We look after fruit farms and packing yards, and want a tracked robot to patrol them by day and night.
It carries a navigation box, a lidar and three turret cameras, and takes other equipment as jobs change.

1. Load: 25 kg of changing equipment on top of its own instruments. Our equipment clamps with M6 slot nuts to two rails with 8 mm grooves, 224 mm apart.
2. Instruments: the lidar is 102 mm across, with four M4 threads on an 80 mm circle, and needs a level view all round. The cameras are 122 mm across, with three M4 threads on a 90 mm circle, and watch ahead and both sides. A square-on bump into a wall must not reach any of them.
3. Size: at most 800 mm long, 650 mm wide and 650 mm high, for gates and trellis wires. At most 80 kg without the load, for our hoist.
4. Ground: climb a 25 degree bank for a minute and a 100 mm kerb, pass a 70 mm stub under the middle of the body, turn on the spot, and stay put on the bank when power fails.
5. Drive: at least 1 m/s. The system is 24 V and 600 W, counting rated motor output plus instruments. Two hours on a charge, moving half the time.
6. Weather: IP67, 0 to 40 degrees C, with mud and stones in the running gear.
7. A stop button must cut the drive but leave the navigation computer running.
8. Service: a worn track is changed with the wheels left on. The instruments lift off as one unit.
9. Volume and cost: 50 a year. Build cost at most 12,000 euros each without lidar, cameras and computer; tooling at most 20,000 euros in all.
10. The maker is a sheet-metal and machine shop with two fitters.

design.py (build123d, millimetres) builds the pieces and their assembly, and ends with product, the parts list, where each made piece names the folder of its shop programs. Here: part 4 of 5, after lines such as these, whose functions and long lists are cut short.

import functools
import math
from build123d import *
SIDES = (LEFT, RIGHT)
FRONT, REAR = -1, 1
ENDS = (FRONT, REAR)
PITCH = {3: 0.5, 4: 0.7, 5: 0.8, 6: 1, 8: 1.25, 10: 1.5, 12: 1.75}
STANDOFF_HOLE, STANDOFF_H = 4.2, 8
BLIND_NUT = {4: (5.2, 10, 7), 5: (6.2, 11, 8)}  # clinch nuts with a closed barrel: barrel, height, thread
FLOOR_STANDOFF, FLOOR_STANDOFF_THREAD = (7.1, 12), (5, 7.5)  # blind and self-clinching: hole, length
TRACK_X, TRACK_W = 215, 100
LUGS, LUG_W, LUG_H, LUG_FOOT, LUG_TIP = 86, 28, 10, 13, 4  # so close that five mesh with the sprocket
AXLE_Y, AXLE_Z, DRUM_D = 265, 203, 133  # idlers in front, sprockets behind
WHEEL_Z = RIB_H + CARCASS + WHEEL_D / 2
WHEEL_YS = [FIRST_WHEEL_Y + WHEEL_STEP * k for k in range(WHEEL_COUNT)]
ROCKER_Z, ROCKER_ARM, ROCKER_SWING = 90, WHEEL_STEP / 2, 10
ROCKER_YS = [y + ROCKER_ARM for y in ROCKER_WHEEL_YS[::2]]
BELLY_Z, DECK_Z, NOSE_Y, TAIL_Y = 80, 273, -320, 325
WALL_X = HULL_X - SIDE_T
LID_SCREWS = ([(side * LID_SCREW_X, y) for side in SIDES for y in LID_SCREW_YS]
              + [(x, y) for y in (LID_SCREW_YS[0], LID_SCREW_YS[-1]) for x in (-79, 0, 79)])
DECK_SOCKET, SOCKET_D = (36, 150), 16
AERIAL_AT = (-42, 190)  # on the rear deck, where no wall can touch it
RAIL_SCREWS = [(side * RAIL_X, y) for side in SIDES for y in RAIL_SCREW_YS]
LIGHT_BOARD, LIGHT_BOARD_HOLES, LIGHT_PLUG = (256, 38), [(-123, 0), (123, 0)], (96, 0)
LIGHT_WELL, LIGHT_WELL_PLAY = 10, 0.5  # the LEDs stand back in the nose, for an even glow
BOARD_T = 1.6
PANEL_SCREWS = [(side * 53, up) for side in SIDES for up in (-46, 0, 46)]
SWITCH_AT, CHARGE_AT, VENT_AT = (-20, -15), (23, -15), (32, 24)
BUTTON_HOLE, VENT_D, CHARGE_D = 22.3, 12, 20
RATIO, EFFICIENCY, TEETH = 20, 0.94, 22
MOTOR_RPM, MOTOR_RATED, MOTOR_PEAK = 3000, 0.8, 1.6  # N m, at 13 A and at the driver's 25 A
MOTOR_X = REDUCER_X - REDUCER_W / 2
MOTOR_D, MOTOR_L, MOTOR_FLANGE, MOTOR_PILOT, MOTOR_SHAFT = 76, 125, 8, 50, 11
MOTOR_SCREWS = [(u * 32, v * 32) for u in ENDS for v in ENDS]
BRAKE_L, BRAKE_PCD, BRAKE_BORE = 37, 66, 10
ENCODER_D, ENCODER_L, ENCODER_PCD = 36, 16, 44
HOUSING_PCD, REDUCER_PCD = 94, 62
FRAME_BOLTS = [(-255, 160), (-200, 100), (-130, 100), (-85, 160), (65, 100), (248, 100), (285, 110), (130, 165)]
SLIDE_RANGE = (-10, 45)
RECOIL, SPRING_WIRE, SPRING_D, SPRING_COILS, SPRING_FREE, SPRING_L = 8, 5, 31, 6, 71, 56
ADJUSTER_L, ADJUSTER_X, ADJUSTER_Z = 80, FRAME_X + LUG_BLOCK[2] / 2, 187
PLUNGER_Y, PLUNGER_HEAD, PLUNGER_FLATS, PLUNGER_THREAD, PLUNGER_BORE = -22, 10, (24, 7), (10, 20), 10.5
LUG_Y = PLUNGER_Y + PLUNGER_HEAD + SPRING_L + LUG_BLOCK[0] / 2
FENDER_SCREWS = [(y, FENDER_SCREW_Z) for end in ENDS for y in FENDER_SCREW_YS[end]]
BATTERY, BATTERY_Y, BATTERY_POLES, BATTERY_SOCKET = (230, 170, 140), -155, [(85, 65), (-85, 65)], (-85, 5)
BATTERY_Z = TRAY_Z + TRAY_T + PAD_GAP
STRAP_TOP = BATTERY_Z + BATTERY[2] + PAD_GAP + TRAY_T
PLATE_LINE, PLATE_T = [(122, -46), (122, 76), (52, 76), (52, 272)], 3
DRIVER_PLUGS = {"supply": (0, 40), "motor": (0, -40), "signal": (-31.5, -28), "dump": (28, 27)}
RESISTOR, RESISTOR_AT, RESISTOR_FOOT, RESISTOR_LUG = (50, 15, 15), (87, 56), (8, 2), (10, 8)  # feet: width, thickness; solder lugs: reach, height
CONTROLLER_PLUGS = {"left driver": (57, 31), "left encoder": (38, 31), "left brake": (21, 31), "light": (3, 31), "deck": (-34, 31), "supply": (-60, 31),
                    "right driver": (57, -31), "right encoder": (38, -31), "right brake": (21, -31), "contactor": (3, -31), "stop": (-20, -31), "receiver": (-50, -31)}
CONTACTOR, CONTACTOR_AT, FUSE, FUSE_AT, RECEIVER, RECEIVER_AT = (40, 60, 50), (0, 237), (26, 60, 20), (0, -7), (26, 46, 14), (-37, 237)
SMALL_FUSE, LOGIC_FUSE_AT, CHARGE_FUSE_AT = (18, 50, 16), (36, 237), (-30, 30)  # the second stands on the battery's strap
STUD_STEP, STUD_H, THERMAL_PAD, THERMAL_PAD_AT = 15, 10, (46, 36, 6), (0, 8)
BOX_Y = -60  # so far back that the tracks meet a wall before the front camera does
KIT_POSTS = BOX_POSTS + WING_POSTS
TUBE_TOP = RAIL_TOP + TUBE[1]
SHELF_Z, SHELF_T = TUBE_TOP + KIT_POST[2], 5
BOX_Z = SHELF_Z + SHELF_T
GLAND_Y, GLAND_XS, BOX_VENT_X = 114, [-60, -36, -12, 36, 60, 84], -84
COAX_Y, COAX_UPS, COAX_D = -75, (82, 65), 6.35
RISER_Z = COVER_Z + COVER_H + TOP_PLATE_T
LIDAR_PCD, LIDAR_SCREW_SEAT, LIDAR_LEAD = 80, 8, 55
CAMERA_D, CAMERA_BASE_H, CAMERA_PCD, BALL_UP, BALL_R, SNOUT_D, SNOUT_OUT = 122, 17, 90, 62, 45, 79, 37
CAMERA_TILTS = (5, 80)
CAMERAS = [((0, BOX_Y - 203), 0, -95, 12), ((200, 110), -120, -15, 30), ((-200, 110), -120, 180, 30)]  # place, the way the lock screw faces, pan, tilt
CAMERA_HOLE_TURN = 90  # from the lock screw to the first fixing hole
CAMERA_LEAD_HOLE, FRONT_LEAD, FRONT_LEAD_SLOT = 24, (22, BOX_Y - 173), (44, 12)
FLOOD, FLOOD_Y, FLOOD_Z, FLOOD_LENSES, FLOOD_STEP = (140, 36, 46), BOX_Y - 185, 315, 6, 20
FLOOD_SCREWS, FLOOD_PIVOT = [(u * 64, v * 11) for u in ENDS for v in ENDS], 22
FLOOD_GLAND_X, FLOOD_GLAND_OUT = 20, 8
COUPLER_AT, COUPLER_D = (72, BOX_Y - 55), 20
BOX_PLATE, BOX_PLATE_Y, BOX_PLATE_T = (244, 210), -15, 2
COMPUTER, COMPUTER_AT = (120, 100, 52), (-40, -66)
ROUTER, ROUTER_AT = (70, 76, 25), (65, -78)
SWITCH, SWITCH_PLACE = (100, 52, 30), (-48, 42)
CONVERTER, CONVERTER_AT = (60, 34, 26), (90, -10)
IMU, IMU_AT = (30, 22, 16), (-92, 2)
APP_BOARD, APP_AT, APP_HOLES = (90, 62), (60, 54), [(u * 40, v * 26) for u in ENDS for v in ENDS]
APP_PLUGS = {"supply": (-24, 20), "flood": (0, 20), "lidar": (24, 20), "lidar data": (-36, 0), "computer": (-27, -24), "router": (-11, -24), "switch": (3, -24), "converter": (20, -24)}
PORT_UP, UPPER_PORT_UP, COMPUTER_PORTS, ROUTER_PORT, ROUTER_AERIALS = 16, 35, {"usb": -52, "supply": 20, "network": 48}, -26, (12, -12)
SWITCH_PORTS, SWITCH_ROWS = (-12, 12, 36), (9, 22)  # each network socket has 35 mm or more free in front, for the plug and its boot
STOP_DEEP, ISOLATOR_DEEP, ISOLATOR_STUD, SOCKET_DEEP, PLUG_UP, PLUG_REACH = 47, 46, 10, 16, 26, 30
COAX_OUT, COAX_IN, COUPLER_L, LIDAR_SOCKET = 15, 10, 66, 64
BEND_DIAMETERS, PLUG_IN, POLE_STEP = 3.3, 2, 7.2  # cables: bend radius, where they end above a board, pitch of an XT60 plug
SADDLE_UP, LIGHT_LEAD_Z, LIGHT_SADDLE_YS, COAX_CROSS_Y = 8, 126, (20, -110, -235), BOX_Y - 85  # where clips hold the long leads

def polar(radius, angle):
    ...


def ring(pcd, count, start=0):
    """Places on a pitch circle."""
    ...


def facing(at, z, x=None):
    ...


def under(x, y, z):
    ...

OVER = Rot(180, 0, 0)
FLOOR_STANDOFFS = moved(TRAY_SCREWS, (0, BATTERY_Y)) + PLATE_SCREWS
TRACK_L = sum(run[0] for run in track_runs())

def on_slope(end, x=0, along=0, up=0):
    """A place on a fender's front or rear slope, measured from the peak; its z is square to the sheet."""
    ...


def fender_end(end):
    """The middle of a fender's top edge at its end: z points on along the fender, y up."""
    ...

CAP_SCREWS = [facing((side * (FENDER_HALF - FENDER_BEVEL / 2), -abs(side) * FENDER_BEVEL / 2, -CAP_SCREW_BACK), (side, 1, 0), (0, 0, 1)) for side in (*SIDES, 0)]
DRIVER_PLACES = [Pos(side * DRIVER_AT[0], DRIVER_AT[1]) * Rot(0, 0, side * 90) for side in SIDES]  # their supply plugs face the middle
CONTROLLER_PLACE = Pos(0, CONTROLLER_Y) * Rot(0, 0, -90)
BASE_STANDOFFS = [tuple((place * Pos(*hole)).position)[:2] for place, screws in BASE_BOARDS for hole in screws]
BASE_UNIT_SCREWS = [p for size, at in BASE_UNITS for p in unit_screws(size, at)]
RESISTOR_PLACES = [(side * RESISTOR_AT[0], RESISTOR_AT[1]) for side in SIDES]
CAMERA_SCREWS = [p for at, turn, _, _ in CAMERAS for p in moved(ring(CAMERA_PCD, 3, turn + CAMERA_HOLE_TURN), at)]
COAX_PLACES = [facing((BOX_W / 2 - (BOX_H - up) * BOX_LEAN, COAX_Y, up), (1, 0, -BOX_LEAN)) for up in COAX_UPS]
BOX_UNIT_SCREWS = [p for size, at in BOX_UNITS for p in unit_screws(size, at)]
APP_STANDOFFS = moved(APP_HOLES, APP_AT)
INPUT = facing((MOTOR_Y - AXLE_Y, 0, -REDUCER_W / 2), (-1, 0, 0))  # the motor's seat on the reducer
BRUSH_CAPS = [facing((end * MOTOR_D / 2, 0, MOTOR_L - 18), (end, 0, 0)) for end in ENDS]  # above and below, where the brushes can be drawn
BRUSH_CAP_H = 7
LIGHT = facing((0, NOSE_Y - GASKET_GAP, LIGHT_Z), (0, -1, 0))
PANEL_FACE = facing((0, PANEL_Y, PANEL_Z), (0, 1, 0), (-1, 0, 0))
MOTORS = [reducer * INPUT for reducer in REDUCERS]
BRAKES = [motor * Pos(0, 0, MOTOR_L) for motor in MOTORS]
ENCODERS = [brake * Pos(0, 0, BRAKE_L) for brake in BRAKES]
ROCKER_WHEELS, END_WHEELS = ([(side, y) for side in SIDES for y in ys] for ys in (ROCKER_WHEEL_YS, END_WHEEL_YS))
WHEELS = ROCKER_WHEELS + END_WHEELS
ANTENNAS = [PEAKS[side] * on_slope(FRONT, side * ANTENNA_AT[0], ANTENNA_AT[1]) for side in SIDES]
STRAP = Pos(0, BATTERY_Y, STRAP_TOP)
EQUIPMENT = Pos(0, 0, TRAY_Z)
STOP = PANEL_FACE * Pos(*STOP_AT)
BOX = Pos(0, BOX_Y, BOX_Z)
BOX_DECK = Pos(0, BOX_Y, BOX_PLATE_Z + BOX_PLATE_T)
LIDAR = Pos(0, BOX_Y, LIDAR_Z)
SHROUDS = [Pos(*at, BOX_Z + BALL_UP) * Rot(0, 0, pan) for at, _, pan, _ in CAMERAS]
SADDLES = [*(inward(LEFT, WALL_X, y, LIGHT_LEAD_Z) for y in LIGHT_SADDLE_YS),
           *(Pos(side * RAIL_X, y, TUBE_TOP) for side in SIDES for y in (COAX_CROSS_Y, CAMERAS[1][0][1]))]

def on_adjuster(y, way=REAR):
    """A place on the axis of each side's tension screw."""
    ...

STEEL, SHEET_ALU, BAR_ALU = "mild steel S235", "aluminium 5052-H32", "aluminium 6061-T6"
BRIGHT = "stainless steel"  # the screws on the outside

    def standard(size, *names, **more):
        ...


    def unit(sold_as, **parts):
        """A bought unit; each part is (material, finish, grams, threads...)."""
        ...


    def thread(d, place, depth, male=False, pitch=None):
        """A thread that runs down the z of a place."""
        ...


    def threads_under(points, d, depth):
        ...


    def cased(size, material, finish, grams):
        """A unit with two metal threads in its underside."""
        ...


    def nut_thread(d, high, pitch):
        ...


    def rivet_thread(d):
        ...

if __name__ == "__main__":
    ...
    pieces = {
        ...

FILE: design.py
        **standard("ISO7380 M5x8", "Floor screw"),
        **standard("ISO7380 M5x10", "Fender screw", "Strap screw", finish=BRIGHT),
        **standard("ISO7380 M5x16", "Lid screw", "Panel screw", finish=BRIGHT),
        **standard("ISO7380 M6x12", "Skirt screw", finish=BRIGHT),
        **standard("ISO10642 M6x16", "Slide pin screw"),
        **standard("ISO10642 M6x25", "Frame post screw"),
        **standard("ISO10642 M8x25", "Lug screw"),
        **standard("ISO10642 M10x20", "Pin screw"),
        **standard("ISO4762 M3x8", "Encoder screw", "Resistor screw"),
        **standard("ISO4762 M4x12", "Lidar screw", "Camera screw", finish=BRIGHT),
        **standard("ISO4762 M4x45", "Brake screw"),
        **standard("ISO4762 M5x10", "Pivot screw", finish=BRIGHT),
        **standard("ISO4762 M5x16", "Motor screw"),
        **standard("ISO4762 M5x25", "Guide screw", "Cover screw", finish=BRIGHT),
        **standard("ISO4762 M5x30", "Riser screw", finish=BRIGHT),
        **standard("ISO4762 M6x12", "Tube screw", finish=BRIGHT),
        **standard("ISO4762 M6x16", "Housing screw"),
        **standard("ISO4762 M6x35", "Reducer screw"),
        **standard("ISO4762 M6x40", "Post screw", finish=BRIGHT),
        **standard("ISO4762 M6x45", "Sprocket screw"),
        **standard("ISO4017 M8x16", "End bolt"),
        **standard("ISO4017 M10x80", "Tension screw"),
        **standard("ISO4032 M10", "Tension locknut"),
        **standard("ISO10511 M4", "Clip nut"),
        **standard("ISO7040 M6", "Sprocket nut", "Antenna nut", "Post nut"),
        **standard("ISO7040 M12", "Idler nut", "Rocker nut", finish=BRIGHT),
        **standard("ISO7089 M4", "Clip washer"),
        **standard("ISO7089 M5", "Cover spacer"),
        **standard("ISO7089 M6", "Sprocket washer"),
        **standard("ISO7089 M12", "Rocker washer"),
        **standard("TAPPING 2.9x9.5", "Light board screw", "Fender cap screw"),
        **standard("ISO2338 6x20", "Sprocket dowel"),
        **standard("CLINCH M3", "Resistor nut"),
        **standard("CLINCH M4", "Crown nut", "Lip nut", "Bracket nut"),
        **standard("CLINCH M5", "Tray nut"),
        **standard("STUD M4x15", "Clip stud"),
        **standard("STANDOFF M3x8", "Standoff"),
        **standard("BEARING 6004", "Drive bearing inner", "Drive bearing outer", "Idler bearing inner", "Idler bearing outer"),
        **standard("BEARING 6001", "Wheel bearing inner", "Wheel bearing outer"),
        **standard("ORING 78x2", "Housing O-ring"),
        **standard("GLAND M12", "Gland"),

        **unit("hexagon flange bolt M8 x 12, DIN 6921", Axle_bolt=("steel", "zinc steel", 14, thread(8, Pos(), 12, True))),
        **unit("hexagon flange bolt M8 x 20, DIN 6921", Frame_bolt=("steel", "zinc steel", 17, thread(8, Pos(), 20, True))),
        **unit("hardened washer 8.4 x 23 x 4, DIN 6340", End_washer=("steel", "zinc steel", 11)),
        **unit("bonded seal M6, 6.7 x 11 x 1, nitrile, 400 bar", Bonded_seal_ring=("steel", "zinc steel", 0.32), Bonded_seal_lip=("rubber", "black rubber", 0.02)),
        **unit("blind self-clinching nut M4", Lid_nut=("steel", "zinc steel", 1.4, thread(4, under(0, 0, -0.9), BLIND_NUT[4][2]))),
        **unit("blind self-clinching nut M5", Fender_nut=("steel", "zinc steel", 2, thread(5, under(0, 0, -0.9), BLIND_NUT[5][2]))),
        **unit("blind self-clinching standoff M5 x 12", Floor_standoff=("steel", "zinc steel", 2.4, thread(5, Pos(0, 0, FLOOR_STANDOFF[1]), FLOOR_STANDOFF_THREAD[1]))),
        **unit("closed-end rivet nut M4, flat head with a sealing ring, IP67", Bezel_nut=("steel", "zinc steel", 2.2, rivet_thread(4))),
        **unit("closed-end rivet nut M5, flat head with a sealing ring, IP67", Panel_nut=("steel", "zinc steel", 3.3, rivet_thread(5))),
        "Cord ply": {"bought": "endless ply of rubberised aramid cords, 100 x 1.2, wound to length", "material": "fabric", "finish": "black rubber", "grams": 240, "flexible": True},
        **unit("slot nut, groove 8, M6", Slot_nut=("steel", "zinc steel", 13, thread(6, Pos(0, 0, 1.2), 7.6))),
        **unit("parallel key A 6 x 6 x 32, DIN 6885", Reducer_key=("steel C45", "steel", 9)),
        **unit("parallel key A 6 x 6 x 20, DIN 6885", Hub_key=("steel C45", "steel", 5)),
        **unit("parallel key A 4 x 4 x 16, DIN 6885", Motor_key=("steel C45", "steel", 2)),
        **unit("parallel key A 3 x 3 x 10, DIN 6885", Brake_key=("steel C45", "steel", 0.7)),
        "Circlip": {"bought": "internal circlip 42 x 1.75, DIN 472", "material": "spring steel", "finish": "blackened steel", "grams": 6, "flexible": True},
        "Plunger circlip": {"bought": "shaft circlip DIN 471 16 x 1, groove 15.2 x 1.1", "material": "spring steel", "finish": "blackened steel", "grams": 0.76, "flexible": True},
        "V-ring": {"bought": "V-ring seal V-35A for a shaft of 33 to 36, nbr", "material": "rubber", "finish": "black rubber", "grams": 2.5},
        **unit("rotary shaft seal 20 x 35 x 7, type AS, nbr", Shaft_seal=("rubber", "black rubber", 10)),
        **unit("flanged plastic bush 16 x 18 x 12", Rocker_bush=("acetal (POM)", "dark grey plastic", 1.2)),
        **unit("end cap for profile 40 x 16, groove 8", Rail_cap=("PA6-GF30", "black plastic", 4)),
        **unit("clip-on EPDM edge trim with a steel spring clip inside, for 2 mm sheet", Edge_trim=("rubber EPDM", "#d8141c rubber", 60)),
        **unit("self-adhesive silicone thermal gap pad 46 x 36 x 6, soft, 3 W/mK", Thermal_pad=("silicone", "blue rubber", 24)),
        **unit("two-part silicone thermal gap filler, 3 W/mK", Gap_filler=("silicone", "blue rubber", 36)),
        **unit("membrane vent M12 x 1.5, IP67", Vent=("PA6", "black plastic", 3, thread(VENT_D, Pos(), 7, True, 1.5))),
        **unit("panel nut M12 x 1.5", Vent_nut=("PA6", "black plastic", 1, nut_thread(VENT_D, 3, 1.5))),
        **unit("self-adhesive cable clip for 3 to 5 mm", Lead_clip=("PA6", "black plastic", 1)),
        **unit("nylon P-clip for 20 mm", Coupler_clip=("PA6", "black plastic", 2)),

        **unit("right-angle bevel planetary gearbox 20:1, size 80, 40 N m, hollow output 18",
               Reducer_case=("aluminium", "dark grey paint", 1250, *(thread(6, Pos(x, y), 14) for x, y in ring(REDUCER_PCD, 4, 45)), *(thread(5, INPUT * Pos(x, y), 12) for x, y in MOTOR_SCREWS)),
               Reducer_output=("steel", "steel", 380), Reducer_input=("steel", "steel", 140)),
        **unit("brushed DC motor 24 V 250 W 3000 rpm, 0.8 N m, two shaft ends",
               Motor_case=("steel", "black paint", 1200, *(thread(4, Pos(x, y, MOTOR_L), 10) for x, y in ring(BRAKE_PCD, 3))), Motor_armature=("steel", "copper", 700)),
        **unit("spring-applied brake 2 N m, 24 V 15 W, bore 10, 76 x 37, flange, encoder holes",
               Brake_body=(STEEL, "zinc steel", 764, *(thread(3, Pos(x, y, BRAKE_L), 7) for x, y in ring(ENCODER_PCD, 2, 90))), Brake_disc=("steel", "blackened steel", 53)),
        **unit("magnetic incremental encoder 1024 lines, 5 V, bore 6", Encoder_case=("PC", "black plastic", 18), Encoder_magnet=("steel", "steel", 12)),
        **unit("lithium battery pack 24 V 30 Ah with protection board and thermistors", Battery=("steel", "#2456a6 paint", 6800)),
        **unit("DC contactor 80 A, coil 24 V 7 W", Contactor=cased(CONTACTOR, "PA6", "black plastic", 190)),
        **unit("wirewound resistor 2.2 ohm 50 W in an aluminium case, 500 W for 2 s", Brake_resistor=("aluminium", "gold", 32)),
        **unit("MIDI fuse 60 A in its holder", Main_fuse=cased(FUSE, "PA6", "black plastic", 45)),
        **unit("blade fuse 10 A in its holder", Logic_fuse=cased(SMALL_FUSE, "PA6", "black plastic", 15)),
        **unit("blade fuse 15 A in its holder", Charge_fuse=cased(SMALL_FUSE, "PA6", "black plastic", 15)),
        **unit("2.4 GHz hand-control receiver with an aerial socket, 5 V, SBUS", Receiver=cased(RECEIVER, "ABS", "black plastic", 15)),
        **unit("2.4 GHz stub antenna on a sealed SMA bulkhead, with coaxial lead, IP67", Receiver_aerial=("ABS", "black plastic", 12, thread(COAX_D, Pos(), COAX_IN, True, 0.7))),
        **unit("emergency stop button 22 mm, low 40 mm head, twist release, 2 NC, IP67",
               Stop_button_body=("PA6", "yellow plastic", 14, thread(22, Pos(), 13, True, 1.5)), Stop_button_head=("PA6", "red plastic", 14),
               Stop_button_contacts=("PA6", "grey plastic", 28), Stop_button_nut=("PA6", "grey plastic", 4, nut_thread(22, 6, 1.5))),
        **unit("battery isolator switch 100 A, 22 mm, IP67",
               Main_switch_body=("PA6", "black plastic", 70, thread(22, Pos(0, 0, 9), 9, True, 1.5)), Main_switch_knob=("PA6", "red plastic", 6),
               Main_switch_nut=("PA6", "black plastic", 3, nut_thread(22, 5, 1.5))),
        **unit("keyed circular panel socket M16, 4 poles, 10 A, IP67",
               Socket=("brass", "nickel", 22, thread(SOCKET_D, Pos(), SOCKET_DEEP, True, 1.5), thread(SOCKET_D, Pos(0, 0, 13), 9, True, 1))),
        **unit("panel nut M16 x 1.5", Socket_nut=("brass", "nickel", 3, nut_thread(SOCKET_D, 3, 1.5))),
        **unit("keyed angled cable plug M16, 4 poles, 10 A, IP67", Deck_plug=("PA6", "black plastic", 25, thread(SOCKET_D, Pos(0, 0, 13), 9, pitch=1))),
        **unit("keyed circular charging socket M20, 2 poles, 15 A, IP67",
               Charge_socket=("brass", "nickel", 34, thread(CHARGE_D, Pos(), SOCKET_DEEP, True, 1.5), thread(CHARGE_D, Pos(0, 0, 13), 9, True, 1))),
        **unit("panel nut M20 x 1.5", Charge_socket_nut=("brass", "nickel", 4, nut_thread(CHARGE_D, 3, 1.5))),
        **unit("screw cap for a circular socket M20", Socket_cap=("PA6", "black plastic", 4, thread(CHARGE_D, Pos(0, 0, 13), 9, pitch=1))),

        **unit("fanless computer 12 V 35 W, cooled through its base plate, 16 GB, 512 GB", Computer=cased(COMPUTER, "aluminium", "#15161a anodised", 800)),
        **unit("4G and Wi-Fi router 12 V 5 W", Router=cased(ROUTER, "aluminium", "aluminium", 130)),
        **unit("gigabit Ethernet switch, 6 ports, PoE, 24 V 30 W", Network_switch=cased(SWITCH, "steel", "dark grey paint", 220)),
        **unit("DC converter 24 V to 12 V 72 W", Converter=cased(CONVERTER, "aluminium", "aluminium", 110)),
        **unit("nine-axis inertial sensor, USB 5 V", Inertial_sensor=cased(IMU, "aluminium", "orange paint", 20)),
        **unit("SMA bulkhead socket with its sealing ring and plug, IP67", Coax_socket=("brass", "gold", 6, thread(COAX_D, Pos(), COAX_IN, True, 0.7))),
        **unit("SMA panel nut 1/4-36", Coax_nut=("brass", "gold", 0.4, nut_thread(COAX_D, 2, 0.7))),
        **unit("4G antenna on an M6 stud, with coaxial lead", Antenna=("ABS", "black plastic", 30, thread(6, Pos(), 11, True))),
        **unit("sealed RJ45 lead coupler, IP67", Lead_coupler=("PA6", "light grey plastic", 20)),
        **unit("16-line lidar 905 nm, 12 V 11 W, IP67, with its rotor motor",
               Lidar_base=("aluminium", "aluminium", 380, *threads_under(ring(LIDAR_PCD, 4, 45), 4, 8)), Lidar_window=("PC", "#0a1226 plastic", 45),
               Lidar_cap=("aluminium", "aluminium", 220), Lidar_rotor=("aluminium", "#15161a anodised", 400)),
        **unit("thermal and video turret camera, PoE 7 W, IP67, with friction lock",
               Camera_base=("aluminium", "white paint", 110, *threads_under(ring(CAMERA_PCD, 3, CAMERA_HOLE_TURN), 4, 8)), Camera_lock=("steel", "blackened steel", 2),
               Camera_shroud=("aluminium", "white paint", 130), Camera_ball=("aluminium", "white paint", 340), Camera_face=("PC", "black plastic", 15),
               Thermal_lens=("glass", "#2a2630 plastic", 4), Video_lens=("glass", "#12343a plastic", 1), Camera_emitter=("PC", "#7a6250 plastic", 0.1)),
        **unit("LED flood lamp 24 V 18 W, six lenses, IP67",
               Flood_lamp_body=("aluminium", "black paint", 270, *(thread(5, facing((side * FLOOD[0] / 2, 0, -FLOOD_PIVOT), (side, 0, 0)), 10) for side in SIDES)),
               Flood_lamp_face=("PC", "#4a4c52 plastic", 6), Flood_lamp_lens=("PC", "#6b5a24 plastic", 1), Flood_lamp_stud=("steel", "stainless steel", 0.13)),
    }

    # ------------------------------------------------------------ bodies, joints and joins

    def copies(name, count=1, batch=0):
        """The names of one batch of a piece's copies."""
        return [f"{name}-{batch * count + k}" for k in range(1, count + 1)]

    def nth(name, index):
        return f"{name}-{index + 1}"

    def sets(batch, **counts):
        return [copy for name, count in counts.items() for copy in copies(name.replace("_", " "), count, batch)]

    def join(kind, firsts, seconds):
        """Each of the first copies to its partner, or all to one."""
        joins.extend([first, seconds if isinstance(seconds, str) else seconds[k], kind] for k, first in enumerate(firsts))

    def joint(name, kind, on, at, axis, members, **more):
        bodies[name] = members
        joints.append({"name": name, "type": kind, "on": on, "moves": name, "at": list(at), "axis": list(axis), **more})

    bodies, joints, joins, couples, followers, stops, bends, springs, drives = {"hull": ["Hull shell-1"]}, [], [], [], [], [], [], [], []
    SIDE_NAMES, END_NAMES, CAMERA_NAMES = ("left", "right"), ("front", "rear"), ("front", "left", "right")
    ACROSS, ALONG, UP, DOWN = (1, 0, 0), (0, 1, 0), (0, 0, 1), (0, 0, -1)

    for k, (side, name) in enumerate(zip(SIDES, SIDE_NAMES)):
        x, sprocket, track = side * TRACK_X, f"{name} sprocket", nth("Track", k)
        drums, slide, v_ring = copies("Sprocket half", 2, k), f"{name.title()} idler slide-1", nth("V-ring", k)
        joint(sprocket, "hinge", "hull", (x, AXLE_Y, AXLE_Z), ACROSS,
              sets(k, Output_shaft=1, Reducer_output=1, Reducer_key=1, Hub_key=1, Drive_bearing_inner=2, Sprocket_hub=1, Sprocket_dowel=1, Sprocket_half=2, Sprocket_washer=8, Sprocket_screw=4, Sprocket_nut=4,
                   End_washer=1, End_bolt=1) + [v_ring])
        joint(f"{name} rotor", "hinge", "hull", MOTORS[k].position, ALONG, sets(k, Motor_armature=1, Reducer_input=1, Motor_key=1, Brake_key=1, Brake_disc=1, Encoder_magnet=1))
        couples.append({"follows": f"{name} rotor", "drive": sprocket, "ratio": side * RATIO, "between": sets(k, Reducer_input=1, Reducer_output=1), "unit": True})
        drives.append({"joint": sprocket, "by": sets(k, Motor_case=1, Motor_armature=1), "brake": True,
                       "rated": round(MOTOR_RATED * RATIO * EFFICIENCY), "peak": round(MOTOR_PEAK * RATIO * EFFICIENCY), "speed": 6 * MOTOR_RPM / RATIO})

        recoil, seats = f"{name} recoil", [list(on_adjuster(PLUNGER_Y + PLUNGER_HEAD + along)[k].position) for along in (0, SPRING_L)]
        joint(recoil, "slide", "hull", on_adjuster(LUG_Y)[k].position, ALONG, sets(k, Recoil_plunger=1, Plunger_circlip=1, Tension_locknut=1), range=[0, RECOIL])
        springs.append({"copy": nth("Recoil spring", k), "from": [recoil, seats[0]], "to": ["hull", seats[1]]})
        stops += [{"joint": recoil, "at": travel, "between": [nth(piece, k), nth("Tension lug", k)]} for travel, piece in ((0, "Plunger circlip"), (RECOIL, "Recoil plunger"))]
        joint(f"{name} tension screw", "screw", recoil, on_adjuster(PLUNGER_Y)[k].position, ALONG, sets(k, Tension_screw=1),
              pitch=PITCH[10], range=[360 * travel / PITCH[10] for travel in SLIDE_RANGE])
        joint(f"{name} slide", "slide", "hull", (side * ADJUSTER_X, -AXLE_Y, AXLE_Z), ALONG,
              [slide, *sets(k, Idler_axle=1, Idler_collar=2, Idler_sleeve=1, Idler_bearing_inner=2, Idler_washer=1, Idler_nut=1)], range=list(SLIDE_RANGE))
        followers.append({"joint": f"{name} slide", "between": [slide, nth("Tension screw", k)], "pushed": True})  # the track's pull keeps it against the screw, and brings it back
        stops += [{"joint": f"{name} slide", "at": travel, "between": [slide, nth("Slide pin", 2 * k)]} for travel in SLIDE_RANGE]
        joint(f"{name} idler", "hinge", f"{name} slide", (x, -AXLE_Y, AXLE_Z), ACROSS, sets(k, Idler=1, Idler_bearing_outer=2))
        couples.append({"follows": f"{name} idler", "drive": sprocket, "between": [nth("Idler", k), drums[0]], "belt": track})

        def road_wheel(w, on):
            y = WHEELS[w][1]
            wheel = f"{name} wheel {WHEEL_YS.index(y) + 1}"
            joint(wheel, "hinge", on, (x, y, WHEEL_Z), ACROSS, sets(w, Road_wheel=1, Wheel_bearing_outer=2))
            couples.append({"follows": wheel, "drive": sprocket, "between": [nth("Road wheel", w), drums[1]], "belt": track})
            join("press", copies("Wheel bearing outer", 2, w), nth("Road wheel", w))

        for e, which in enumerate(END_NAMES):
            r, rocker = 2 * k + e, f"{name} {which} rocker"
            joint(rocker, "hinge", "hull", (x, ROCKER_YS[e], ROCKER_Z), ACROSS,
                  sets(r, Rocker_hub=1, Rocker_cheek=2, Rocker_bush=2, Wheel_axle=2, Wheel_spacer=6, Wheel_bearing_inner=4, Axle_bolt=4),
                  range=[-ROCKER_SWING, ROCKER_SWING], holds_by="load")
            stops += [{"joint": rocker, "at": arm * ROCKER_SWING, "between": [nth("Rocker cheek", 2 * r), nth("Stop ring", 2 * r + a)]} for a, arm in enumerate(ENDS)]
            join("press", copies("Rocker cheek", 2, r) + copies("Rocker bush", 2, r), nth("Rocker hub", r))
            bends += [[nth("Cord ply", k), wheel] for wheel in copies("Road wheel", 2, r)]  # the lower run follows the ground, and the rocker with it
            road_wheel(2 * r, rocker)
            road_wheel(2 * r + 1, rocker)
            road_wheel(len(ROCKER_WHEELS) + r, "hull")

        # MIG welds, run all round on the hull so that it is watertight
        join("weld", ["Hull shell-1", "Deck rim-1", nth("Drive seat", k), *copies("Frame boss", len(FRAME_BOLTS), k)], nth("Hull side", k))
        join("press", copies("Fender nut", len(FENDER_SCREWS), k), nth("Hull side", k))
        join("overmould", [track], nth("Cord ply", k))
        join("press", copies("Stop peg", 4, k), f"{name.title()} track frame-1")
        join("press", copies("Stop ring", 4, k), copies("Stop peg", 4, k))
        join("press", [nth("Shaft seal", k)], nth("Bearing housing", k))
        join("press", sets(k, Drive_bearing_inner=2, Reducer_key=1, Hub_key=1), nth("Output shaft", k))
        join("press", sets(k, Motor_key=1, Brake_key=1, Encoder_magnet=1), nth("Motor armature", k))
        join("press", [nth("Sprocket dowel", k), v_ring], nth("Sprocket hub", k))
        join("press", [slide], nth("Idler axle", k))
        join("press", copies("Idler bearing outer", 2, k), nth("Idler", k))
        join("press", [nth("Rail cap", k), nth("Rail cap", k + 2)], nth("Rail", k))
        join("clamp", [nth("Edge trim", k)], nth("Skirt", k))
        join("glue", [nth("Fender insert", k)], f"{name.title()} front fender-1")
        for e, which in enumerate(END_NAMES):
            join("press", sets(2 * k + e, Crown_nut=1, Lip_nut=2), f"{name.title()} {which} fender-1")
        join("press", copies("Bracket nut", 2, k), nth("Flood bracket", k))

    PANEL_NUTS, LEAD_CLIPS = copies("Panel nut", len(LID_SCREWS + PANEL_SCREWS)), copies("Lead clip", len(SADDLES))
    RIM_NUTS, REAR_NUTS = PANEL_NUTS[:len(LID_SCREWS)], PANEL_NUTS[len(LID_SCREWS):]
    HULL_CLIPS, TUBE_CLIPS = LEAD_CLIPS[:len(LIGHT_SADDLE_YS)], LEAD_CLIPS[len(LIGHT_SADDLE_YS):]
    STANDOFFS, BOARD_SCREWS = (copies(name, len(BASE_STANDOFFS + APP_STANDOFFS)) for name in ("Standoff", "Board screw"))
    UNIT_SCREWS = copies("Unit screw", len(BASE_UNIT_SCREWS + BOX_UNIT_SCREWS) + 2)
    PLATE_UNIT_SCREWS, KIT_UNIT_SCREWS = UNIT_SCREWS[:len(BASE_UNIT_SCREWS)], UNIT_SCREWS[-len(BOX_UNIT_SCREWS):]
    STRAP_UNIT_SCREWS = UNIT_SCREWS[len(BASE_UNIT_SCREWS):-len(BOX_UNIT_SCREWS)]
    join("weld", ["Deck rim-1", *copies("Front lifting eye", 2), *copies("Rear lifting eye", 2)], "Hull shell-1")
    join("crimp", [*REAR_NUTS, *copies("Bezel nut", 4)], "Hull shell-1")
    join("crimp", RIM_NUTS, "Deck rim-1")

    # Clinch nuts, studs and standoffs hold by a serrated undercut that the sheet flows into; it isn't drawn
    join("press", ["Clip stud-1"], "Shelf-1")
    join("press", copies("Floor standoff", len(FLOOR_STANDOFFS)), "Hull shell-1")
    join("press", copies("Lid nut", len(RAIL_SCREWS)), "Deck lid-1")
    join("press", copies("Tray nut", 4), "Battery tray-1")
    join("press", STANDOFFS[:len(BASE_STANDOFFS)] + copies("Resistor nut", 4), "Equipment plate-1")
    join("press", STANDOFFS[len(BASE_STANDOFFS):], "Box plate-1")

    join("glue", ["Diffuser-1"], "Bezel-1")  # with silicone, all round
    join("glue", ["Bezel gasket-1"], "Hull shell-1")  # the sponge is self-adhesive
    join("glue", copies("Thermal pad", 2), "Equipment plate-1")
    join("glue", ["Heat block-1"], "Box plate-1")  # with conductive epoxy; the computer stands on thermal paste
    join("glue", ["Gap filler-1"], "Box-1")
    join("glue", copies("Battery pad", 4), 2 * ["Battery tray-1"] + 2 * ["Battery strap-1"])
    join("glue", HULL_CLIPS, "Hull side-1")
    join("glue", TUBE_CLIPS, 2 * ["Support tube-1"] + 2 * ["Support tube-2"])
    join("clamp", ["Coupler clip-1"], "Lead coupler-1")

    joint("lidar rotor", "hinge", "hull", LIDAR.position, UP, ["Lidar rotor-1"])
    drives.append({"joint": "lidar rotor", "by": ["Lidar base-1", "Lidar rotor-1"], "rated": 0.02, "peak": 0.05, "speed": 7200})
    for c, (name, (_, _, pan, tilt)) in enumerate(zip(CAMERA_NAMES, CAMERAS)):
        joint(f"{name} camera pan", "hinge", "hull", SHROUDS[c].position, UP, sets(c, Camera_shroud=1), holds_by=sets(c, Camera_base=1, Camera_shroud=1))  # the lock screw clamps both axes inside the unit
        joint(f"{name} camera tilt", "hinge", f"{name} camera pan", SHROUDS[c].position, (*polar(1, pan - 90), 0),
              sets(c, Camera_ball=1, Camera_face=1, Thermal_lens=1, Video_lens=1, Camera_emitter=2),
              range=[limit - tilt for limit in CAMERA_TILTS], holds_by=sets(c, Camera_shroud=1, Camera_ball=1))
    joint("stop button", "slide", "hull", STOP.position, (0, -1, 0), ["Stop button head-1"], range=[0, 5], holds_by=["Stop button body-1", "Stop button head-1"])
    joint("main switch", "hinge", "hull", (PANEL_FACE * Pos(*SWITCH_AT)).position, ALONG, ["Main switch knob-1"], range=[0, 90], holds_by=["Main switch body-1", "Main switch knob-1"])

    # ------------------------------------------------------------ order of assembly

    def put(names, way=None, travel=60, **more):
        return {"put": [names] if isinstance(names, str) else names, **({"from": list(way), "travel": travel} if way else {}), **more}

    def aside(name, steps, way, travel, **more):
        """A group that is built on the bench, then fitted."""
        return [{"group": name, "steps": steps}, put(f"@{name}", way, travel, **more)]

    def normal(place):
        return tuple(place.z_axis.direction)

    AHEAD, BEHIND = (0, -1, 0), ALONG
    OUT, IN = [(side, 0, 0) for side in SIDES], [(-side, 0, 0) for side in SIDES]

    def side_wall(k):
        return aside(f"{SIDE_NAMES[k]} wall", [
            put(nth("Hull side", k)), put(copies("Fender nut", len(FENDER_SCREWS), k), IN[k]),
            put([nth("Drive seat", k), *copies("Frame boss", len(FRAME_BOLTS), k)], IN[k])], OUT[k], 60)

    def drive_unit(k):
        name, out, inside = SIDE_NAMES[k], OUT[k], IN[k]
        return [
            *aside(f"{name} cartridge", [
                put(nth("Bearing housing", k)), put(nth("Shaft seal", k), inside, 80),
                *aside(f"{name} spindle", [
                    put(nth("Output shaft", k)), put(sets(2 * k, Drive_bearing_inner=1, Drive_bearing_outer=1), inside, 90),
                    put(sets(2 * k + 1, Drive_bearing_inner=1, Drive_bearing_outer=1), out, 70)], inside, 110),
                put(nth("Circlip", k), inside, 80), put(nth("Housing O-ring", k), inside, 90), put(sets(k, Reducer_key=1, Hub_key=1), BEHIND, 20)], out, 100),
            put(copies("Housing screw", 6, k), out),
            *aside(f"{name} gearmotor", [
                put(sets(k, Motor_case=1, Motor_armature=1)), put(sets(k, Motor_key=1, Brake_key=1), normal(MOTORS[k] * Rot(0, 90, 0)), 20),
                put(sets(k, Reducer_case=1, Reducer_output=1, Reducer_input=1), BEHIND), put(copies("Motor screw", 4, k), AHEAD, 130),
                put(sets(k, Brake_body=1, Brake_disc=1), AHEAD), put(copies("Brake screw", 3, k), AHEAD),
                put(sets(k, Encoder_case=1, Encoder_magnet=1), AHEAD), put(copies("Encoder screw", 2, k), AHEAD)],
                None, 0, path=[[-SIDES[k] * 62, 0, 0], [0, -30, 0], [0, 0, 130]]),
            *(put(sets(4 * k + n, Bonded_seal_ring=1, Bonded_seal_lip=1), out) for n in range(4)), put(copies("Reducer screw", 4, k), out)]

    def wheel(k, w, spacer):
        """The outer rings are pressed in on the bench, with a spacer between the inner ones; then the wheel slides onto its axle."""
        return aside(f"wheel {w + 1}", [
            put(nth("Road wheel", w)), put(sets(2 * w, Wheel_bearing_inner=1, Wheel_bearing_outer=1), IN[k], 40), put(nth("Wheel spacer", spacer), OUT[k], 60),
            put(sets(2 * w + 1, Wheel_bearing_inner=1, Wheel_bearing_outer=1), OUT[k], 40)], OUT[k], 110) + [put(nth("Wheel spacer", spacer + 1), OUT[k], 40)]

    def rocker(k, r):
        out, inside = OUT[k], IN[k]
        wheels = [step for w in (2 * r, 2 * r + 1) for step in (put(nth("Wheel axle", w), out, 20), put(nth("Wheel spacer", 3 * w), out, 90), *wheel(k, w, 3 * w + 1))]
        bolts = copies("Axle bolt", 4, r)
        return aside(f"rocker {r + 1}", [
            put(nth("Rocker cheek", 2 * r)), put(nth("Rocker hub", r), out, 20), *wheels, put(nth("Rocker cheek", 2 * r + 1), out, 20),
            put([*bolts[::2], nth("Rocker bush", 2 * r)], inside, 30), put([*bolts[1::2], nth("Rocker bush", 2 * r + 1)], out, 30)], out, 130)

    def end_wheel(k, n):
        before = len(ROCKER_WHEELS)
        return [*wheel(k, before + n, 3 * before + 2 * n), put(nth("Axle bolt", 2 * before + n), OUT[k])]

    def running_gear(k):
        name, out, inside = SIDE_NAMES[k], OUT[k], IN[k]
        return [
            *aside(f"{name} frame", [
                put(f"{name.title()} track frame-1"), put(sets(k, Rocker_pin=2, Stub_axle=2, Stop_peg=4, Frame_post=3), out, 20),
                *aside(f"{name} slide", [put(f"{name.title()} idler slide-1"), put(nth("Idler axle", k), inside, 130)], out, 140), put(copies("Slide pin", 2, k), out, 30),
                *aside(f"{name} tensioner", [  # the spring is closed up in a bench press while the circlip goes on
                    put(nth("Recoil plunger", k)), put(nth("Recoil spring", k), BEHIND, 90), put(nth("Tension lug", k), BEHIND, 40), put(nth("Plunger circlip", k), BEHIND, 20),
                    put(nth("Tension locknut", k), AHEAD, 20), put(nth("Tension screw", k), AHEAD, 40)], out, 140),
                put(sets(k, Pin_screw=4, Frame_post_screw=3, Slide_pin_screw=2, Lug_screw=2), inside, 40)], out, 100),
            put(sets(k, Frame_bolt=len(FRAME_BOLTS), Stop_ring=4), out, 140), put(nth("Idler collar", 2 * k), out, 140),
            *aside(f"{name} idler", [
                put(nth("Idler", k)), put(sets(2 * k, Idler_bearing_inner=1, Idler_bearing_outer=1), inside, 40), put(nth("Idler sleeve", k), out, 80),
                put(sets(2 * k + 1, Idler_bearing_inner=1, Idler_bearing_outer=1), out, 40)], out, 120),
            put(nth("Idler collar", 2 * k + 1), out), put(nth("Idler washer", k), out), put(nth("Idler nut", k), out),
            *rocker(k, 2 * k), *rocker(k, 2 * k + 1), put(copies("Rocker washer", 2, k), out), put(copies("Rocker nut", 2, k), out),
            *end_wheel(k, 2 * k), *end_wheel(k, 2 * k + 1),
            put(nth("Track guide", k), UP), put(copies("Guide screw", 2, k), UP),
            *aside(f"{name} sprocket", [
                put(nth("Sprocket hub", k)), put(nth("Sprocket dowel", k), out, 30), put(nth("Sprocket half", 2 * k), inside, 30), put(nth("Sprocket half", 2 * k + 1), out, 30),
                put(copies("Sprocket washer", 4, 2 * k), inside), put(copies("Sprocket washer", 4, 2 * k + 1), out),
                put(copies("Sprocket screw", 4, k), out), put(copies("Sprocket nut", 4, k), inside), put(nth("V-ring", k), inside, 20)], out, 120),
            put(nth("End washer", k), out), put(nth("End bolt", k), out),  # to 10 N m
            # With the tension screw run right in, the slack belt is lifted over the rims from the side; then the screw is run out to 600 N, and locked.
            put(nth("Cord ply", k), in_place="wound"), put(nth("Track", k), in_place="wound")]  # it is drawn taut

    def bodywork(k):
        name, side, out = SIDE_NAMES[k], SIDES[k], OUT[k]
        steps = []
        for e, (end, which) in enumerate(zip(ENDS, END_NAMES)):
            f, top = 2 * k + e, on_slope(end)
            fittings = [put(nth("Fender insert", k), normal(top * OVER), 20), put(nth("Antenna", k), normal(top)), put(nth("Antenna nut", k), normal(top * OVER), 20)]
            steps += aside(f"{name} {which} fender", [
                put(f"{name.title()} {which} fender-1"), put(nth("Crown nut", f), normal(top * OVER), 20), put(copies("Lip nut", 2, f), IN[k], 20),
                put(nth("Fender cap", f), normal(fender_end(end)), 30),
                *(put(nth("Fender cap screw", len(CAP_SCREWS) * f + n), normal(fender_end(end) * place), 20) for n, place in enumerate(CAP_SCREWS)),
                *(fittings if end == FRONT else [])], UP, 120)
            steps.append(put(copies("Fender screw", 2, f), out, 140))
        return [
            *steps, put(nth("Fender crown", k), UP), *(put(nth("Crown screw", 2 * k + e), normal(on_slope(end))) for e, end in enumerate(ENDS)),
            *aside(f"{name} skirt", [put(nth("Skirt", k)), put(nth("Edge trim", k), in_place="wound")], out, 40),  # the trim is pushed on along the edge
            put(sets(k, Lip_screw=4, Skirt_screw=3), out)]

    kit = [
        put("Box-1"), put([*copies("Gland", len(GLAND_XS)), "Vent-2"], DOWN, 30),
        put(copies("Coax socket", 2), normal(COAX_PLACES[0]), 30), put(copies("Coax nut", 2), normal(COAX_PLACES[0] * OVER), 20),
        *aside("shelf", [
            put("Shelf-1"), put("Clip stud-1", UP, 20),
            *(put(sets(c, Camera_base=1, Camera_lock=1, Camera_shroud=1, Camera_ball=1, Camera_face=1, Thermal_lens=1, Video_lens=1, Camera_emitter=2), UP) for c in range(len(CAMERAS))),
            put(copies("Camera screw", len(CAMERA_SCREWS)), DOWN),
            *(step for k in range(2) for step in aside(f"{SIDE_NAMES[k]} bracket", [put(nth("Flood bracket", k)), put(copies("Bracket nut", 2, k), DOWN)], DOWN, 40)),
            put(copies("Bracket screw", 4), UP, 130), put(sets(0, Flood_lamp_body=1, Flood_lamp_face=1, Flood_lamp_lens=FLOOD_LENSES, Flood_lamp_stud=4), DOWN),
            put("Pivot screw-1", OUT[0]), put("Pivot screw-2", OUT[1]),
            *aside("coupler", [put("Lead coupler-1"), put("Coupler clip-1", ACROSS)], DOWN, 40), put("Clip washer-1", DOWN), put("Clip nut-1", DOWN)], DOWN, 150),
        put(copies("Box post", len(KIT_POSTS)), DOWN),
        *(step for k in range(2) for step in aside(f"{SIDE_NAMES[k]} tube", [put(nth("Support tube", k)), put(TUBE_CLIPS[2 * k:2 * k + 2], UP, 20)], DOWN, 60)),
        put(copies("Post screw", len(KIT_POSTS)), DOWN, 80), put(copies("Post nut", 2), UP), put("Gap filler-1", UP, 120),
        *aside("kit electronics", [
            put("Box plate-1"), put(STANDOFFS[len(BASE_STANDOFFS):], DOWN, 20),
            put(["Computer-1", "Router-1", "Network switch-1", "Converter-1", "Inertial sensor-1", "Application board-1"], UP),
            put([*KIT_UNIT_SCREWS, "Heat block-1"], DOWN, 20), put(BOARD_SCREWS[len(BASE_STANDOFFS):], UP)], None, 0, path=[[0, 0, 12], [-8, 0, 0], [0, 0, 100]]),
        put(copies("Box plate screw", 4), UP, 120), put("Box gasket-1", UP), put(copies("Cover spacer", 4), UP),
        *aside("cover", [
            put("Box cover-1"), put("Top plate-1", UP),
            *aside("lidar", [put("Lidar riser-1"), put(sets(0, Lidar_base=1, Lidar_window=1, Lidar_cap=1, Lidar_rotor=1), UP), put(copies("Lidar screw", 4), DOWN)], UP, 60),
            put(copies("Riser screw", 4), UP, 100)], UP, 60),
        put(copies("Cover screw", 4), UP),
    ]

    # Screws without a locknut go in with medium threadlocker, except those in plastics.
    order = [
        put("Hull shell-1"), put(copies("Floor standoff", len(FLOOR_STANDOFFS)), DOWN, 20), *side_wall(0), put("Deck rim-1", OUT[1], 310), *side_wall(1),
        put([*copies("Front lifting eye", 2), *copies("Rear lifting eye", 2)], UP),
        put(RIM_NUTS, UP, 30), put(copies("Bezel nut", 4), AHEAD, 30), put(REAR_NUTS, BEHIND, 30),  # after the hull is coated
        put(HULL_CLIPS, path=[[-30, 0, 0], [0, 0, 200]]),
        *aside("equipment", [
            put("Equipment plate-1"), put(STANDOFFS[:len(BASE_STANDOFFS)] + copies("Resistor nut", 4), DOWN, 20),
            put([*copies("Thermal pad", 2), *copies("Brake resistor", 2), "Contactor-1", "Main fuse-1", "Logic fuse-1", "Receiver-1"], UP),
            put(PLATE_UNIT_SCREWS, DOWN, 20), put(copies("Resistor screw", 4), UP)], UP, 200),
        *aside("battery tray", [put("Battery tray-1"), put(copies("Tray nut", 4), DOWN, 20), put(copies("Battery pad", 2), UP)], UP, 200),
        put(copies("Floor screw", len(FLOOR_STANDOFFS)), UP, 200),
        *drive_unit(0), *drive_unit(1),
        put(copies("Driver board", 2), path=[[0, 0, 40], [0, -25, 0], [0, 0, 160]]), put("Controller board-1", UP, 200), put(BOARD_SCREWS[:len(BASE_STANDOFFS)], UP, 200),
        put("Bezel gasket-1", AHEAD),
        *aside("light bar", [put("Bezel-1"), put("Diffuser-1", BEHIND, 30), put("Light board-1", BEHIND, 20), put(copies("Light board screw", 2), BEHIND, 20)], AHEAD, 40),
        put(copies("Bezel screw", 4), AHEAD),
        put("Panel gasket-1", BEHIND),
        *aside("rear panel", [
            put("Rear panel-1"), put(["Charge socket-1", "Vent-1", "Stop button body-1", "Stop button head-1"], BEHIND),
            put(["Charge socket nut-1", "Vent nut-1", "Stop button nut-1"], AHEAD), put("Stop button contacts-1", AHEAD),
            put(["Main switch body-1", "Main switch knob-1"], AHEAD), put(["Main switch nut-1", "Socket cap-1"], BEHIND)], BEHIND, 70),
        put(copies("Panel screw", len(PANEL_SCREWS)), BEHIND),
        *running_gear(0), *running_gear(1),
        put("Battery-1", UP, 200),
        *aside("battery strap", [put("Battery strap-1"), put("Charge fuse-1", UP), put([*STRAP_UNIT_SCREWS, *copies("Battery pad", 2, 1)], DOWN, 160)], UP, 200),
        put(copies("Strap screw", 4), UP, 200),
        put("Deck gasket-1", UP),
        *aside("deck", [
            put("Deck lid-1"), put(copies("Lid nut", len(RAIL_SCREWS)), DOWN, 20), put(["Socket-1", "Receiver aerial-1"], UP),
            put(["Socket nut-1", "Coax nut-3"], DOWN, 30)], UP, 60),
        put(copies("Lid screw", len(LID_SCREWS)), UP),
        put(copies("Rail", 2), UP), put(copies("Slot nut", 2, 1), BEHIND, 260), put(copies("Slot nut", 2), AHEAD), put(copies("Rail screw", len(RAIL_SCREWS)), UP),
        put(copies("Rail cap", 2), AHEAD, 20), put(copies("Rail cap", 2, 1), BEHIND, 20),
        *bodywork(0), *bodywork(1),
        put("Deck plug-1", UP), *aside("kit", kit, UP, 80), put(copies("Tube screw", 4), UP, 180),
    ]

    # ------------------------------------------------------------ electrics
    # Supply rails
    #   24 V traction, 50 A peak: battery (30 Ah, protection board), 60 A fuse, main switch, contactor, both drivers; 10 and 6 mm2
    #   24 V logic, 10 A: a 10 A fuse at the contactor's live stud, then 1.5 mm2 to the controller, which feeds brakes, contactor, light bar and deck socket
    #   5 V, 0.5 A and 3.3 V, 0.2 A: the controller's regulators, for encoders, receiver, CAN and processor
    #   24 V kit, 5 A: deck socket (4 poles) to the application board, for flood lamp, network switch and converter
    #   12 V kit, 6 A: converter, for computer, router and lidar;  48 V PoE, 0.5 A: network switch, for the cameras
    #   charging, 29 V 10 A: rear socket (2 poles, a size of its own), 15 A fuse on the battery, the battery's own charging socket; 2.5 mm2
    # Loads and inputs
    #   each motor (13 A, 25 A peak): its driver's H bridge, which cuts off by itself at 26 A and at 90 deg C; two 4 mm2 wires to the brush caps
    #   each brake resistor (2.2 ohms, 14 A in pulses): its driver's chopper, which holds the rail under 32 V when the battery takes no charge; two 1.5 mm2 wires
    #   each driver: enable, PWM, current, rail voltage and precharge in a 7-core lead; the contactor closes on a charged rail, and one that stays up shows a welded contact
    #   each brake (0.6 A): a switch on the controller, 2-core lead;  each encoder: a timer input of the controller, 4-core lead
    #   stop button: one contact opens the feed of contactor, precharge and brakes, the other the drivers' enable, 4-core lead;  contactor: a switch on the controller, 2-core lead
    #   light bar (0.3 A on a full battery): a switch on the controller, 2-core lead;  kit: 24 V and CAN, 4-core lead
    #   tilt: an inclination sensor on the controller board; past the set angle the controller only drives back down
    #   receiver: SBUS through an inverter on the controller, 3-core lead; a coaxial lead to its aerial on the deck
    #   cameras and router: Ethernet to the network switch;  lidar: 12 V and Ethernet in one lead, through the application board
    #   inertial sensor: USB to the computer;  flood lamp (0.75 A): a switch on the application board;  antennas: coaxial leads to the router
    # The two leads to the deck lid lie in loops between the motors: the lid lifts 300 mm, and is laid aside, with both of them plugged in.
    # There is no fan: the drivers give their heat to the equipment plate, the computer through the heat block to the box and the shelf.

    def lead(d, colour, *corners):
        """A cable along straight runs, with bends of BEND_DIAMETERS between them."""
        corners = [Vector(*corner) for corner in corners]
        ways = [(b - a).normalized() for a, b in zip(corners, corners[1:])]
        through, radius = [(corners[0], ways[0])], BEND_DIAMETERS * d
        for corner, into, onward in zip(corners[1:], ways, ways[1:]):
            angle, axis = into.get_angle(onward), Axis((0, 0, 0), into.cross(onward))
            spoke, steps = into.cross(axis.direction) * radius, math.ceil(angle / 31)
            centre = corner - into * radius * math.tan(math.radians(angle) / 2) - spoke
            through += [(centre + spoke.rotate(axis, angle * k / steps), into.rotate(axis, angle * k / steps)) for k in range(steps + 1)]
        through.append((corners[-1], ways[-1]))
        return {"d": d, "finish": f"{colour} rubber", "through": [["hull", [round(v, 2) for v in at], [round(v, 4) for v in way]] for at, way in through]}

    def spot(frame, *offsets, z=0):
        return tuple((frame * Pos(*(sum(axis) for axis in zip(*offsets)), z)).position)

    def rise(at, z):
        """From a terminal straight up or down to a height."""
        return [at, (*at[:2], z)]

    def drop(at, z):
        return rise(at, z)[::-1]

    def leave(at, y):
        """From a socket straight along the robot."""
        return [at, (at[0], y, at[2])]

    def enter(at, y):
        return leave(at, y)[::-1]

    def driver_plug(k, name, pole=0):
        return spot(EQUIPMENT * DRIVER_PLACES[k], DRIVER_PLUGS[name], (pole * POLE_STEP / 2, 0), z=STANDOFF_H + BOARD_T + PLUG_IN)

    def dump_plug(k, end):
        return spot(EQUIPMENT * DRIVER_PLACES[k], DRIVER_PLUGS["dump"], (-SIDES[k] * end * 2.5, 0), z=STANDOFF_H + BOARD_T + PLUG_IN)

    def resistor_lug(k, end):
        return spot(EQUIPMENT, RESISTOR_PLACES[k], (SIDES[k] * end * (RESISTOR[0] / 2 + RESISTOR_LUG[0] - 2), 0), z=PLATE_T + RESISTOR_LUG[1] + 1.5)

    def controller_plug(name, across=0):
        return spot(EQUIPMENT * CONTROLLER_PLACE, CONTROLLER_PLUGS[name], (across, 0), z=STANDOFF_H + BOARD_T + PLUG_IN)

    def app_plug(name):
        return spot(BOX_DECK, APP_AT, APP_PLUGS[name], z=STANDOFF_H - BOX_PLATE_T + BOARD_T + PLUG_IN)

    def stud(size, at, end, aside=(0, 0), down=0):
        return spot(EQUIPMENT, at, (0, end * STUD_STEP), aside, z=PLATE_T + size[2] + STUD_H - down)

    def pole(k, aside):
        return spot(Pos(0, BATTERY_Y, BATTERY_Z), BATTERY_POLES[k], aside, z=BATTERY[2] + STUD_H - 2.5)

    def port(size, at, x, up=PORT_UP):
        return spot(BOX_DECK, at, (x, size[1] / 2 - 8), z=up)

    def switch_port(k, row):
        return port(SWITCH, SWITCH_PLACE, SWITCH_PORTS[k], SWITCH_ROWS[row])

    def over_switch(k, z):
        """Over the network switch, and down behind it into its upper row."""
        return [(switch_port(k, 1)[0], BEHIND_SWITCH, z), *enter(switch_port(k, 1), BEHIND_SWITCH)]

    def small_fuse(frame, at, end, z=0):
        return spot(frame, at, (0, end * 18), z=z + SMALL_FUSE[2])

    def charge_pole(end):
        return spot(Pos(0, BATTERY_Y, BATTERY_Z), BATTERY_SOCKET, (end * 4, 0), z=BATTERY[2] + 8)

    def charge_pin(end):
        return spot(PANEL_FACE, CHARGE_AT, (end * 4, 0), z=-SOCKET_DEEP)

    def by_box(x, behind, z):
        return x, BOX_Y + behind, z

    def gland(k, z):
        return by_box(GLAND_XS[k], GLAND_Y, z)

    def from_wing(c):
        """From a side camera, over the fender and through the clip on the tube."""
        x, y = CAMERAS[c][0]
        return [*rise((x, y, BOX_Z), OVER_TUBE + 5), *((math.copysign(out, x), y, OVER_TUBE + up) for out, up in ((148, 5), (126, 0)))]

    def brush(k, way):
        """The outer side of a motor's upper (1) or lower (-1) brush cap."""
        return SIDES[k] * (MOTOR_X + 8), BRUSH_Y, AXLE_Z + way * (MOTOR_D / 2 + BRUSH_CAP_H - 3)

    BRUSH_Y, BRAKE_Y = (MOTORS[0] * BRUSH_CAPS[0]).position.Y, (BRAKES[0] * Pos(0, 0, 25)).position.Y
    UNDER_BOX, OVER_TUBE, PORT_Z, BEHIND_SWITCH = DECK_Z + PLUG_UP, TUBE_TOP + SADDLE_UP, switch_port(0, 0)[2], BOX_Y + 108
    COMPUTER_PLUGS = {name: port(COMPUTER, COMPUTER_AT, x, PORT_UP if name == "network" else UPPER_PORT_UP) for name, x in COMPUTER_PORTS.items()}
    OVER_FUSE = STRAP_TOP + SMALL_FUSE[2] + 1.5
    ISOLATOR = [spot(PANEL_FACE, SWITCH_AT, (end * ISOLATOR_STUD, 0), z=-ISOLATOR_DEEP) for end in ENDS]
    COUPLER_ENDS = [(COUPLER_AT[0] + end * COUPLER_L / 2, COUPLER_AT[1], SHELF_Z - 1 - COUPLER_D / 2) for end in ENDS]
    COAX_ENDS = [[spot(BOX * place, (0, 0), z=z) for z in (-COAX_IN, COAX_OUT)] for place in COAX_PLACES]
    AERIAL_ENDS = [spot(antenna, (-side * 11, 0), z=5) for side, antenna in zip(SIDES, ANTENNAS)]
    LIDAR_WAY = LIDAR * Rot(0, 0, LIDAR_LEAD)

    cables = [
        # traction
        lead(6, "red", *leave(pole(0, (0, 3)), -55), *drop(stud(FUSE, FUSE_AT, FRONT), 200)),
        lead(6, "red", *rise(stud(FUSE, FUSE_AT, REAR), 178), (14, 190, 178), *enter(ISOLATOR[0], 235)),
        lead(6, "red", ISOLATOR[1], *drop(stud(CONTACTOR, CONTACTOR_AT, REAR), ISOLATOR[1][2] + 1)),
        *(lead(4.3, "red", *leave(stud(CONTACTOR, CONTACTOR_AT, FRONT, (3 * side, -2), 4), 195), (side * 14, 40, 151), *drop(driver_plug(k, "supply", 1), 151)) for k, side in enumerate(SIDES)),
        lead(4.3, "black", *leave(pole(1, (2.5, 1.5)), -58), (-20, -44, 170), (30, -44, 152), *drop(driver_plug(0, "supply", -1), 152)),
        lead(4.3, "black", *leave(pole(1, (-2.5, 1.5)), -50), (-60, -3, 160), *drop(driver_plug(1, "supply", -1), 140)),
        *(lead(4, "red", *rise(driver_plug(k, "motor", side), 150), (side * 138, 25, 175), (side * 138, 62, 245), brush(k, 1)) for k, side in enumerate(SIDES)),
        *(lead(4, "blue", *rise(driver_plug(k, "motor", -side), 135), (side * 128, 5, 140), (side * 128, 70, 150), brush(k, -1)) for k, side in enumerate(SIDES)),
        *(lead(2.5, "white", *rise(dump_plug(k, end), 136 - 2 * end), *drop(resistor_lug(k, end), 136 - 2 * end)) for k in range(2) for end in ENDS),
        # charging
        lead(3, "red", *leave(charge_pin(-1), 280), (-20, 225, 212), (-22, 60, 212), (-30, -50, OVER_FUSE), (*small_fuse(STRAP, CHARGE_FUSE_AT, REAR)[:2], OVER_FUSE)),
        lead(3, "red", (*small_fuse(STRAP, CHARGE_FUSE_AT, FRONT)[:2], OVER_FUSE), *drop(charge_pole(1), OVER_FUSE)),
        lead(3, "black", *leave(charge_pin(1), 280), (-27, 225, 212), (-29, 60, 212), (-60, -50, 262), *drop(charge_pole(-1), 262)),
        # controller
        lead(4, "red", stud(CONTACTOR, CONTACTOR_AT, REAR, (3, 0), 5), *drop(small_fuse(EQUIPMENT, LOGIC_FUSE_AT, REAR, PLATE_T), 150)),
        lead(2.5, "red", *rise(small_fuse(EQUIPMENT, LOGIC_FUSE_AT, FRONT, PLATE_T), 132), (46, 186, 132), *drop(controller_plug("supply", 2), 132)),
        lead(2.5, "black", pole(1, (3, -1)), (-60, -50, 245), (-12, 20, 196), (-10, 150, 192), *drop(controller_plug("supply", -2), 192)),
        *(lead(5, "grey", *rise(controller_plug(f"{name} driver"), 128), (side * 62, 36, 128), *drop(driver_plug(k, "signal"), 128)) for k, (side, name) in enumerate(zip(SIDES, SIDE_NAMES))),
        *(lead(3.5, "black", *rise((side * MOTOR_X, BRAKE_Y, AXLE_Z - MOTOR_D / 2), 150), *drop(controller_plug(f"{name} brake"), 150)) for side, name in zip(SIDES, SIDE_NAMES)),
        *(lead(4.5, "grey", *leave(spot(ENCODERS[k], (0, 0), z=ENCODER_L + 4), -1), (SIDES[k] * MOTOR_X, -1, 155), *drop(controller_plug(f"{name} encoder"), 138)) for k, name in enumerate(SIDE_NAMES)),
        lead(4.5, "yellow", *rise(controller_plug("stop"), 165), (-6, 215, 165), *enter(spot(STOP, (6, -5), z=-STOP_DEEP), 215)),
        lead(3.5, "black", *rise(controller_plug("contactor"), 130), *enter(spot(EQUIPMENT, CONTACTOR_AT, (-12, -CONTACTOR[1] / 2), z=38), 150)),
        lead(3.5, "black", *rise(controller_plug("light"), LIGHT_LEAD_Z), *((WALL_X - SADDLE_UP, y, LIGHT_LEAD_Z) for y in (controller_plug("light")[1], -272)),
             *enter(spot(LIGHT, LIGHT_PLUG, z=-LIGHT_WELL - BOARD_T - PLUG_IN), -272)),
        lead(3, "grey", *rise(controller_plug("receiver"), 124), *drop(spot(EQUIPMENT, RECEIVER_AT, (4, -14), z=PLATE_T + RECEIVER[2]), 124)),
        lead(3, "black", *rise((*AERIAL_AT, DECK_Z - COAX_IN), 245), (AERIAL_AT[0], 45, 245), (AERIAL_AT[0], 45, 195), *drop(spot(EQUIPMENT, RECEIVER_AT, (-5, 14), z=PLATE_T + RECEIVER[2]), 195)),
        lead(6, "black", *rise(controller_plug("deck"), 175), (DECK_SOCKET[0], -25, 175), (DECK_SOCKET[0], -25, 232), *drop((*DECK_SOCKET, DECK_Z - SOCKET_DEEP), 232)),
        # into the box
        lead(6, "black", (DECK_SOCKET[0], DECK_SOCKET[1] - PLUG_REACH, UNDER_BOX), gland(3, UNDER_BOX), gland(3, 405), *drop(app_plug("supply"), 405)),
        lead(5, "black", *leave((FLOOD_GLAND_X, FLOOD_Y + FLOOD[2] + FLOOD_GLAND_OUT, FLOOD_Z), BOX_Y - 115), by_box(60, -55, UNDER_BOX), gland(4, UNDER_BOX), gland(4, 405), *drop(app_plug("flood"), 405)),
        lead(6, "black", spot(LIDAR_WAY, (LIDAR_SOCKET, 0), z=9), spot(LIDAR_WAY, (LIDAR_SOCKET + 14, 0), z=9), by_box(62, 120, RISER_Z + 5), by_box(64, 161, RISER_Z), by_box(74, 161, UNDER_BOX),
             gland(5, UNDER_BOX), gland(5, 405), *drop(app_plug("lidar"), 405)),
        lead(5, "black", (FRONT_LEAD[0], FRONT_LEAD[1] - 12, BOX_Z), (FRONT_LEAD[0], FRONT_LEAD[1] + 4, 336), by_box(22, -127, 336), by_box(8, -95, 330), (8, *COUPLER_ENDS[0][1:]), COUPLER_ENDS[0]),
        lead(5, "black", COUPLER_ENDS[1], (128, *COUPLER_ENDS[1][1:]), by_box(128, -10, 330), by_box(0, 15, 322), by_box(-36, 65, UNDER_BOX), gland(1, UNDER_BOX), gland(1, PORT_Z), switch_port(1, 0)),
        lead(5, "black", *from_wing(1), (GLAND_XS[2], CAMERAS[1][0][1], OVER_TUBE), gland(2, UNDER_BOX - 6), gland(2, PORT_Z), switch_port(2, 0)),
        lead(5, "black", *from_wing(2), (GLAND_XS[0], CAMERAS[2][0][1], OVER_TUBE), gland(0, UNDER_BOX - 6), gland(0, PORT_Z), switch_port(0, 0)),
        lead(3, "black", COAX_ENDS[0][1], by_box(190, -75, 421), by_box(176, -45, 416), by_box(143, -30, 410), by_box(142, -75, 372), by_box(142, -105, AERIAL_ENDS[0][2]), (142, *AERIAL_ENDS[0][1:]), AERIAL_ENDS[0]),
        lead(3, "black", COAX_ENDS[1][1], by_box(180, -75, 409), by_box(168, -43, 404), by_box(143, -20, 396), by_box(142, -70, 360), (142, COAX_CROSS_Y, OVER_TUBE), (-144, COAX_CROSS_Y, OVER_TUBE),
             (-144, *AERIAL_ENDS[1][1:]), AERIAL_ENDS[1]),
        # inside the box
        *(lead(3, "black", *rise(spot(BOX_DECK, ROUTER_AT, (0, y), z=ROUTER[2] + 6), inner[2]), (105, *inner[1:]), inner) for y, (inner, _) in zip(ROUTER_AERIALS, COAX_ENDS)),
        lead(4.5, "blue", *leave(COMPUTER_PLUGS["network"], BOX_Y + 27), by_box(COMPUTER_PLUGS["network"][0], 27, 416), *over_switch(2, 416)),
        lead(4.5, "blue", *leave(port(ROUTER, ROUTER_AT, ROUTER_PORT), BOX_Y + 5), by_box(port(ROUTER, ROUTER_AT, ROUTER_PORT)[0], 5, 425), *over_switch(1, 425)),
        lead(4.5, "blue", *rise(app_plug("lidar data"), 434), *over_switch(0, 434)),
        lead(3, "grey", *rise(spot(BOX_DECK, IMU_AT, z=IMU[2]), COMPUTER_PLUGS["usb"][2]), COMPUTER_PLUGS["usb"]),
        lead(4.5, "black", *rise(app_plug("computer"), COMPUTER_PLUGS["supply"][2]), *enter(COMPUTER_PLUGS["supply"], BOX_Y + 7)),
        lead(3, "black", *rise(app_plug("router"), 402), *drop(spot(BOX_DECK, ROUTER_AT, (-16, 24), z=ROUTER[2]), 402)),
        lead(3, "black", *rise(app_plug("switch"), 406), *drop(spot(BOX_DECK, SWITCH_PLACE, (30, -2), z=SWITCH[2]), 406)),
        lead(5, "black", *rise(app_plug("converter"), 410), *drop(spot(BOX_DECK, CONVERTER_AT, (10, 0), z=CONVERTER[2]), 410)),
    ]

    TURN_MM = TEETH * TRACK_L / LUGS  # the way made good by one turn of a sprocket
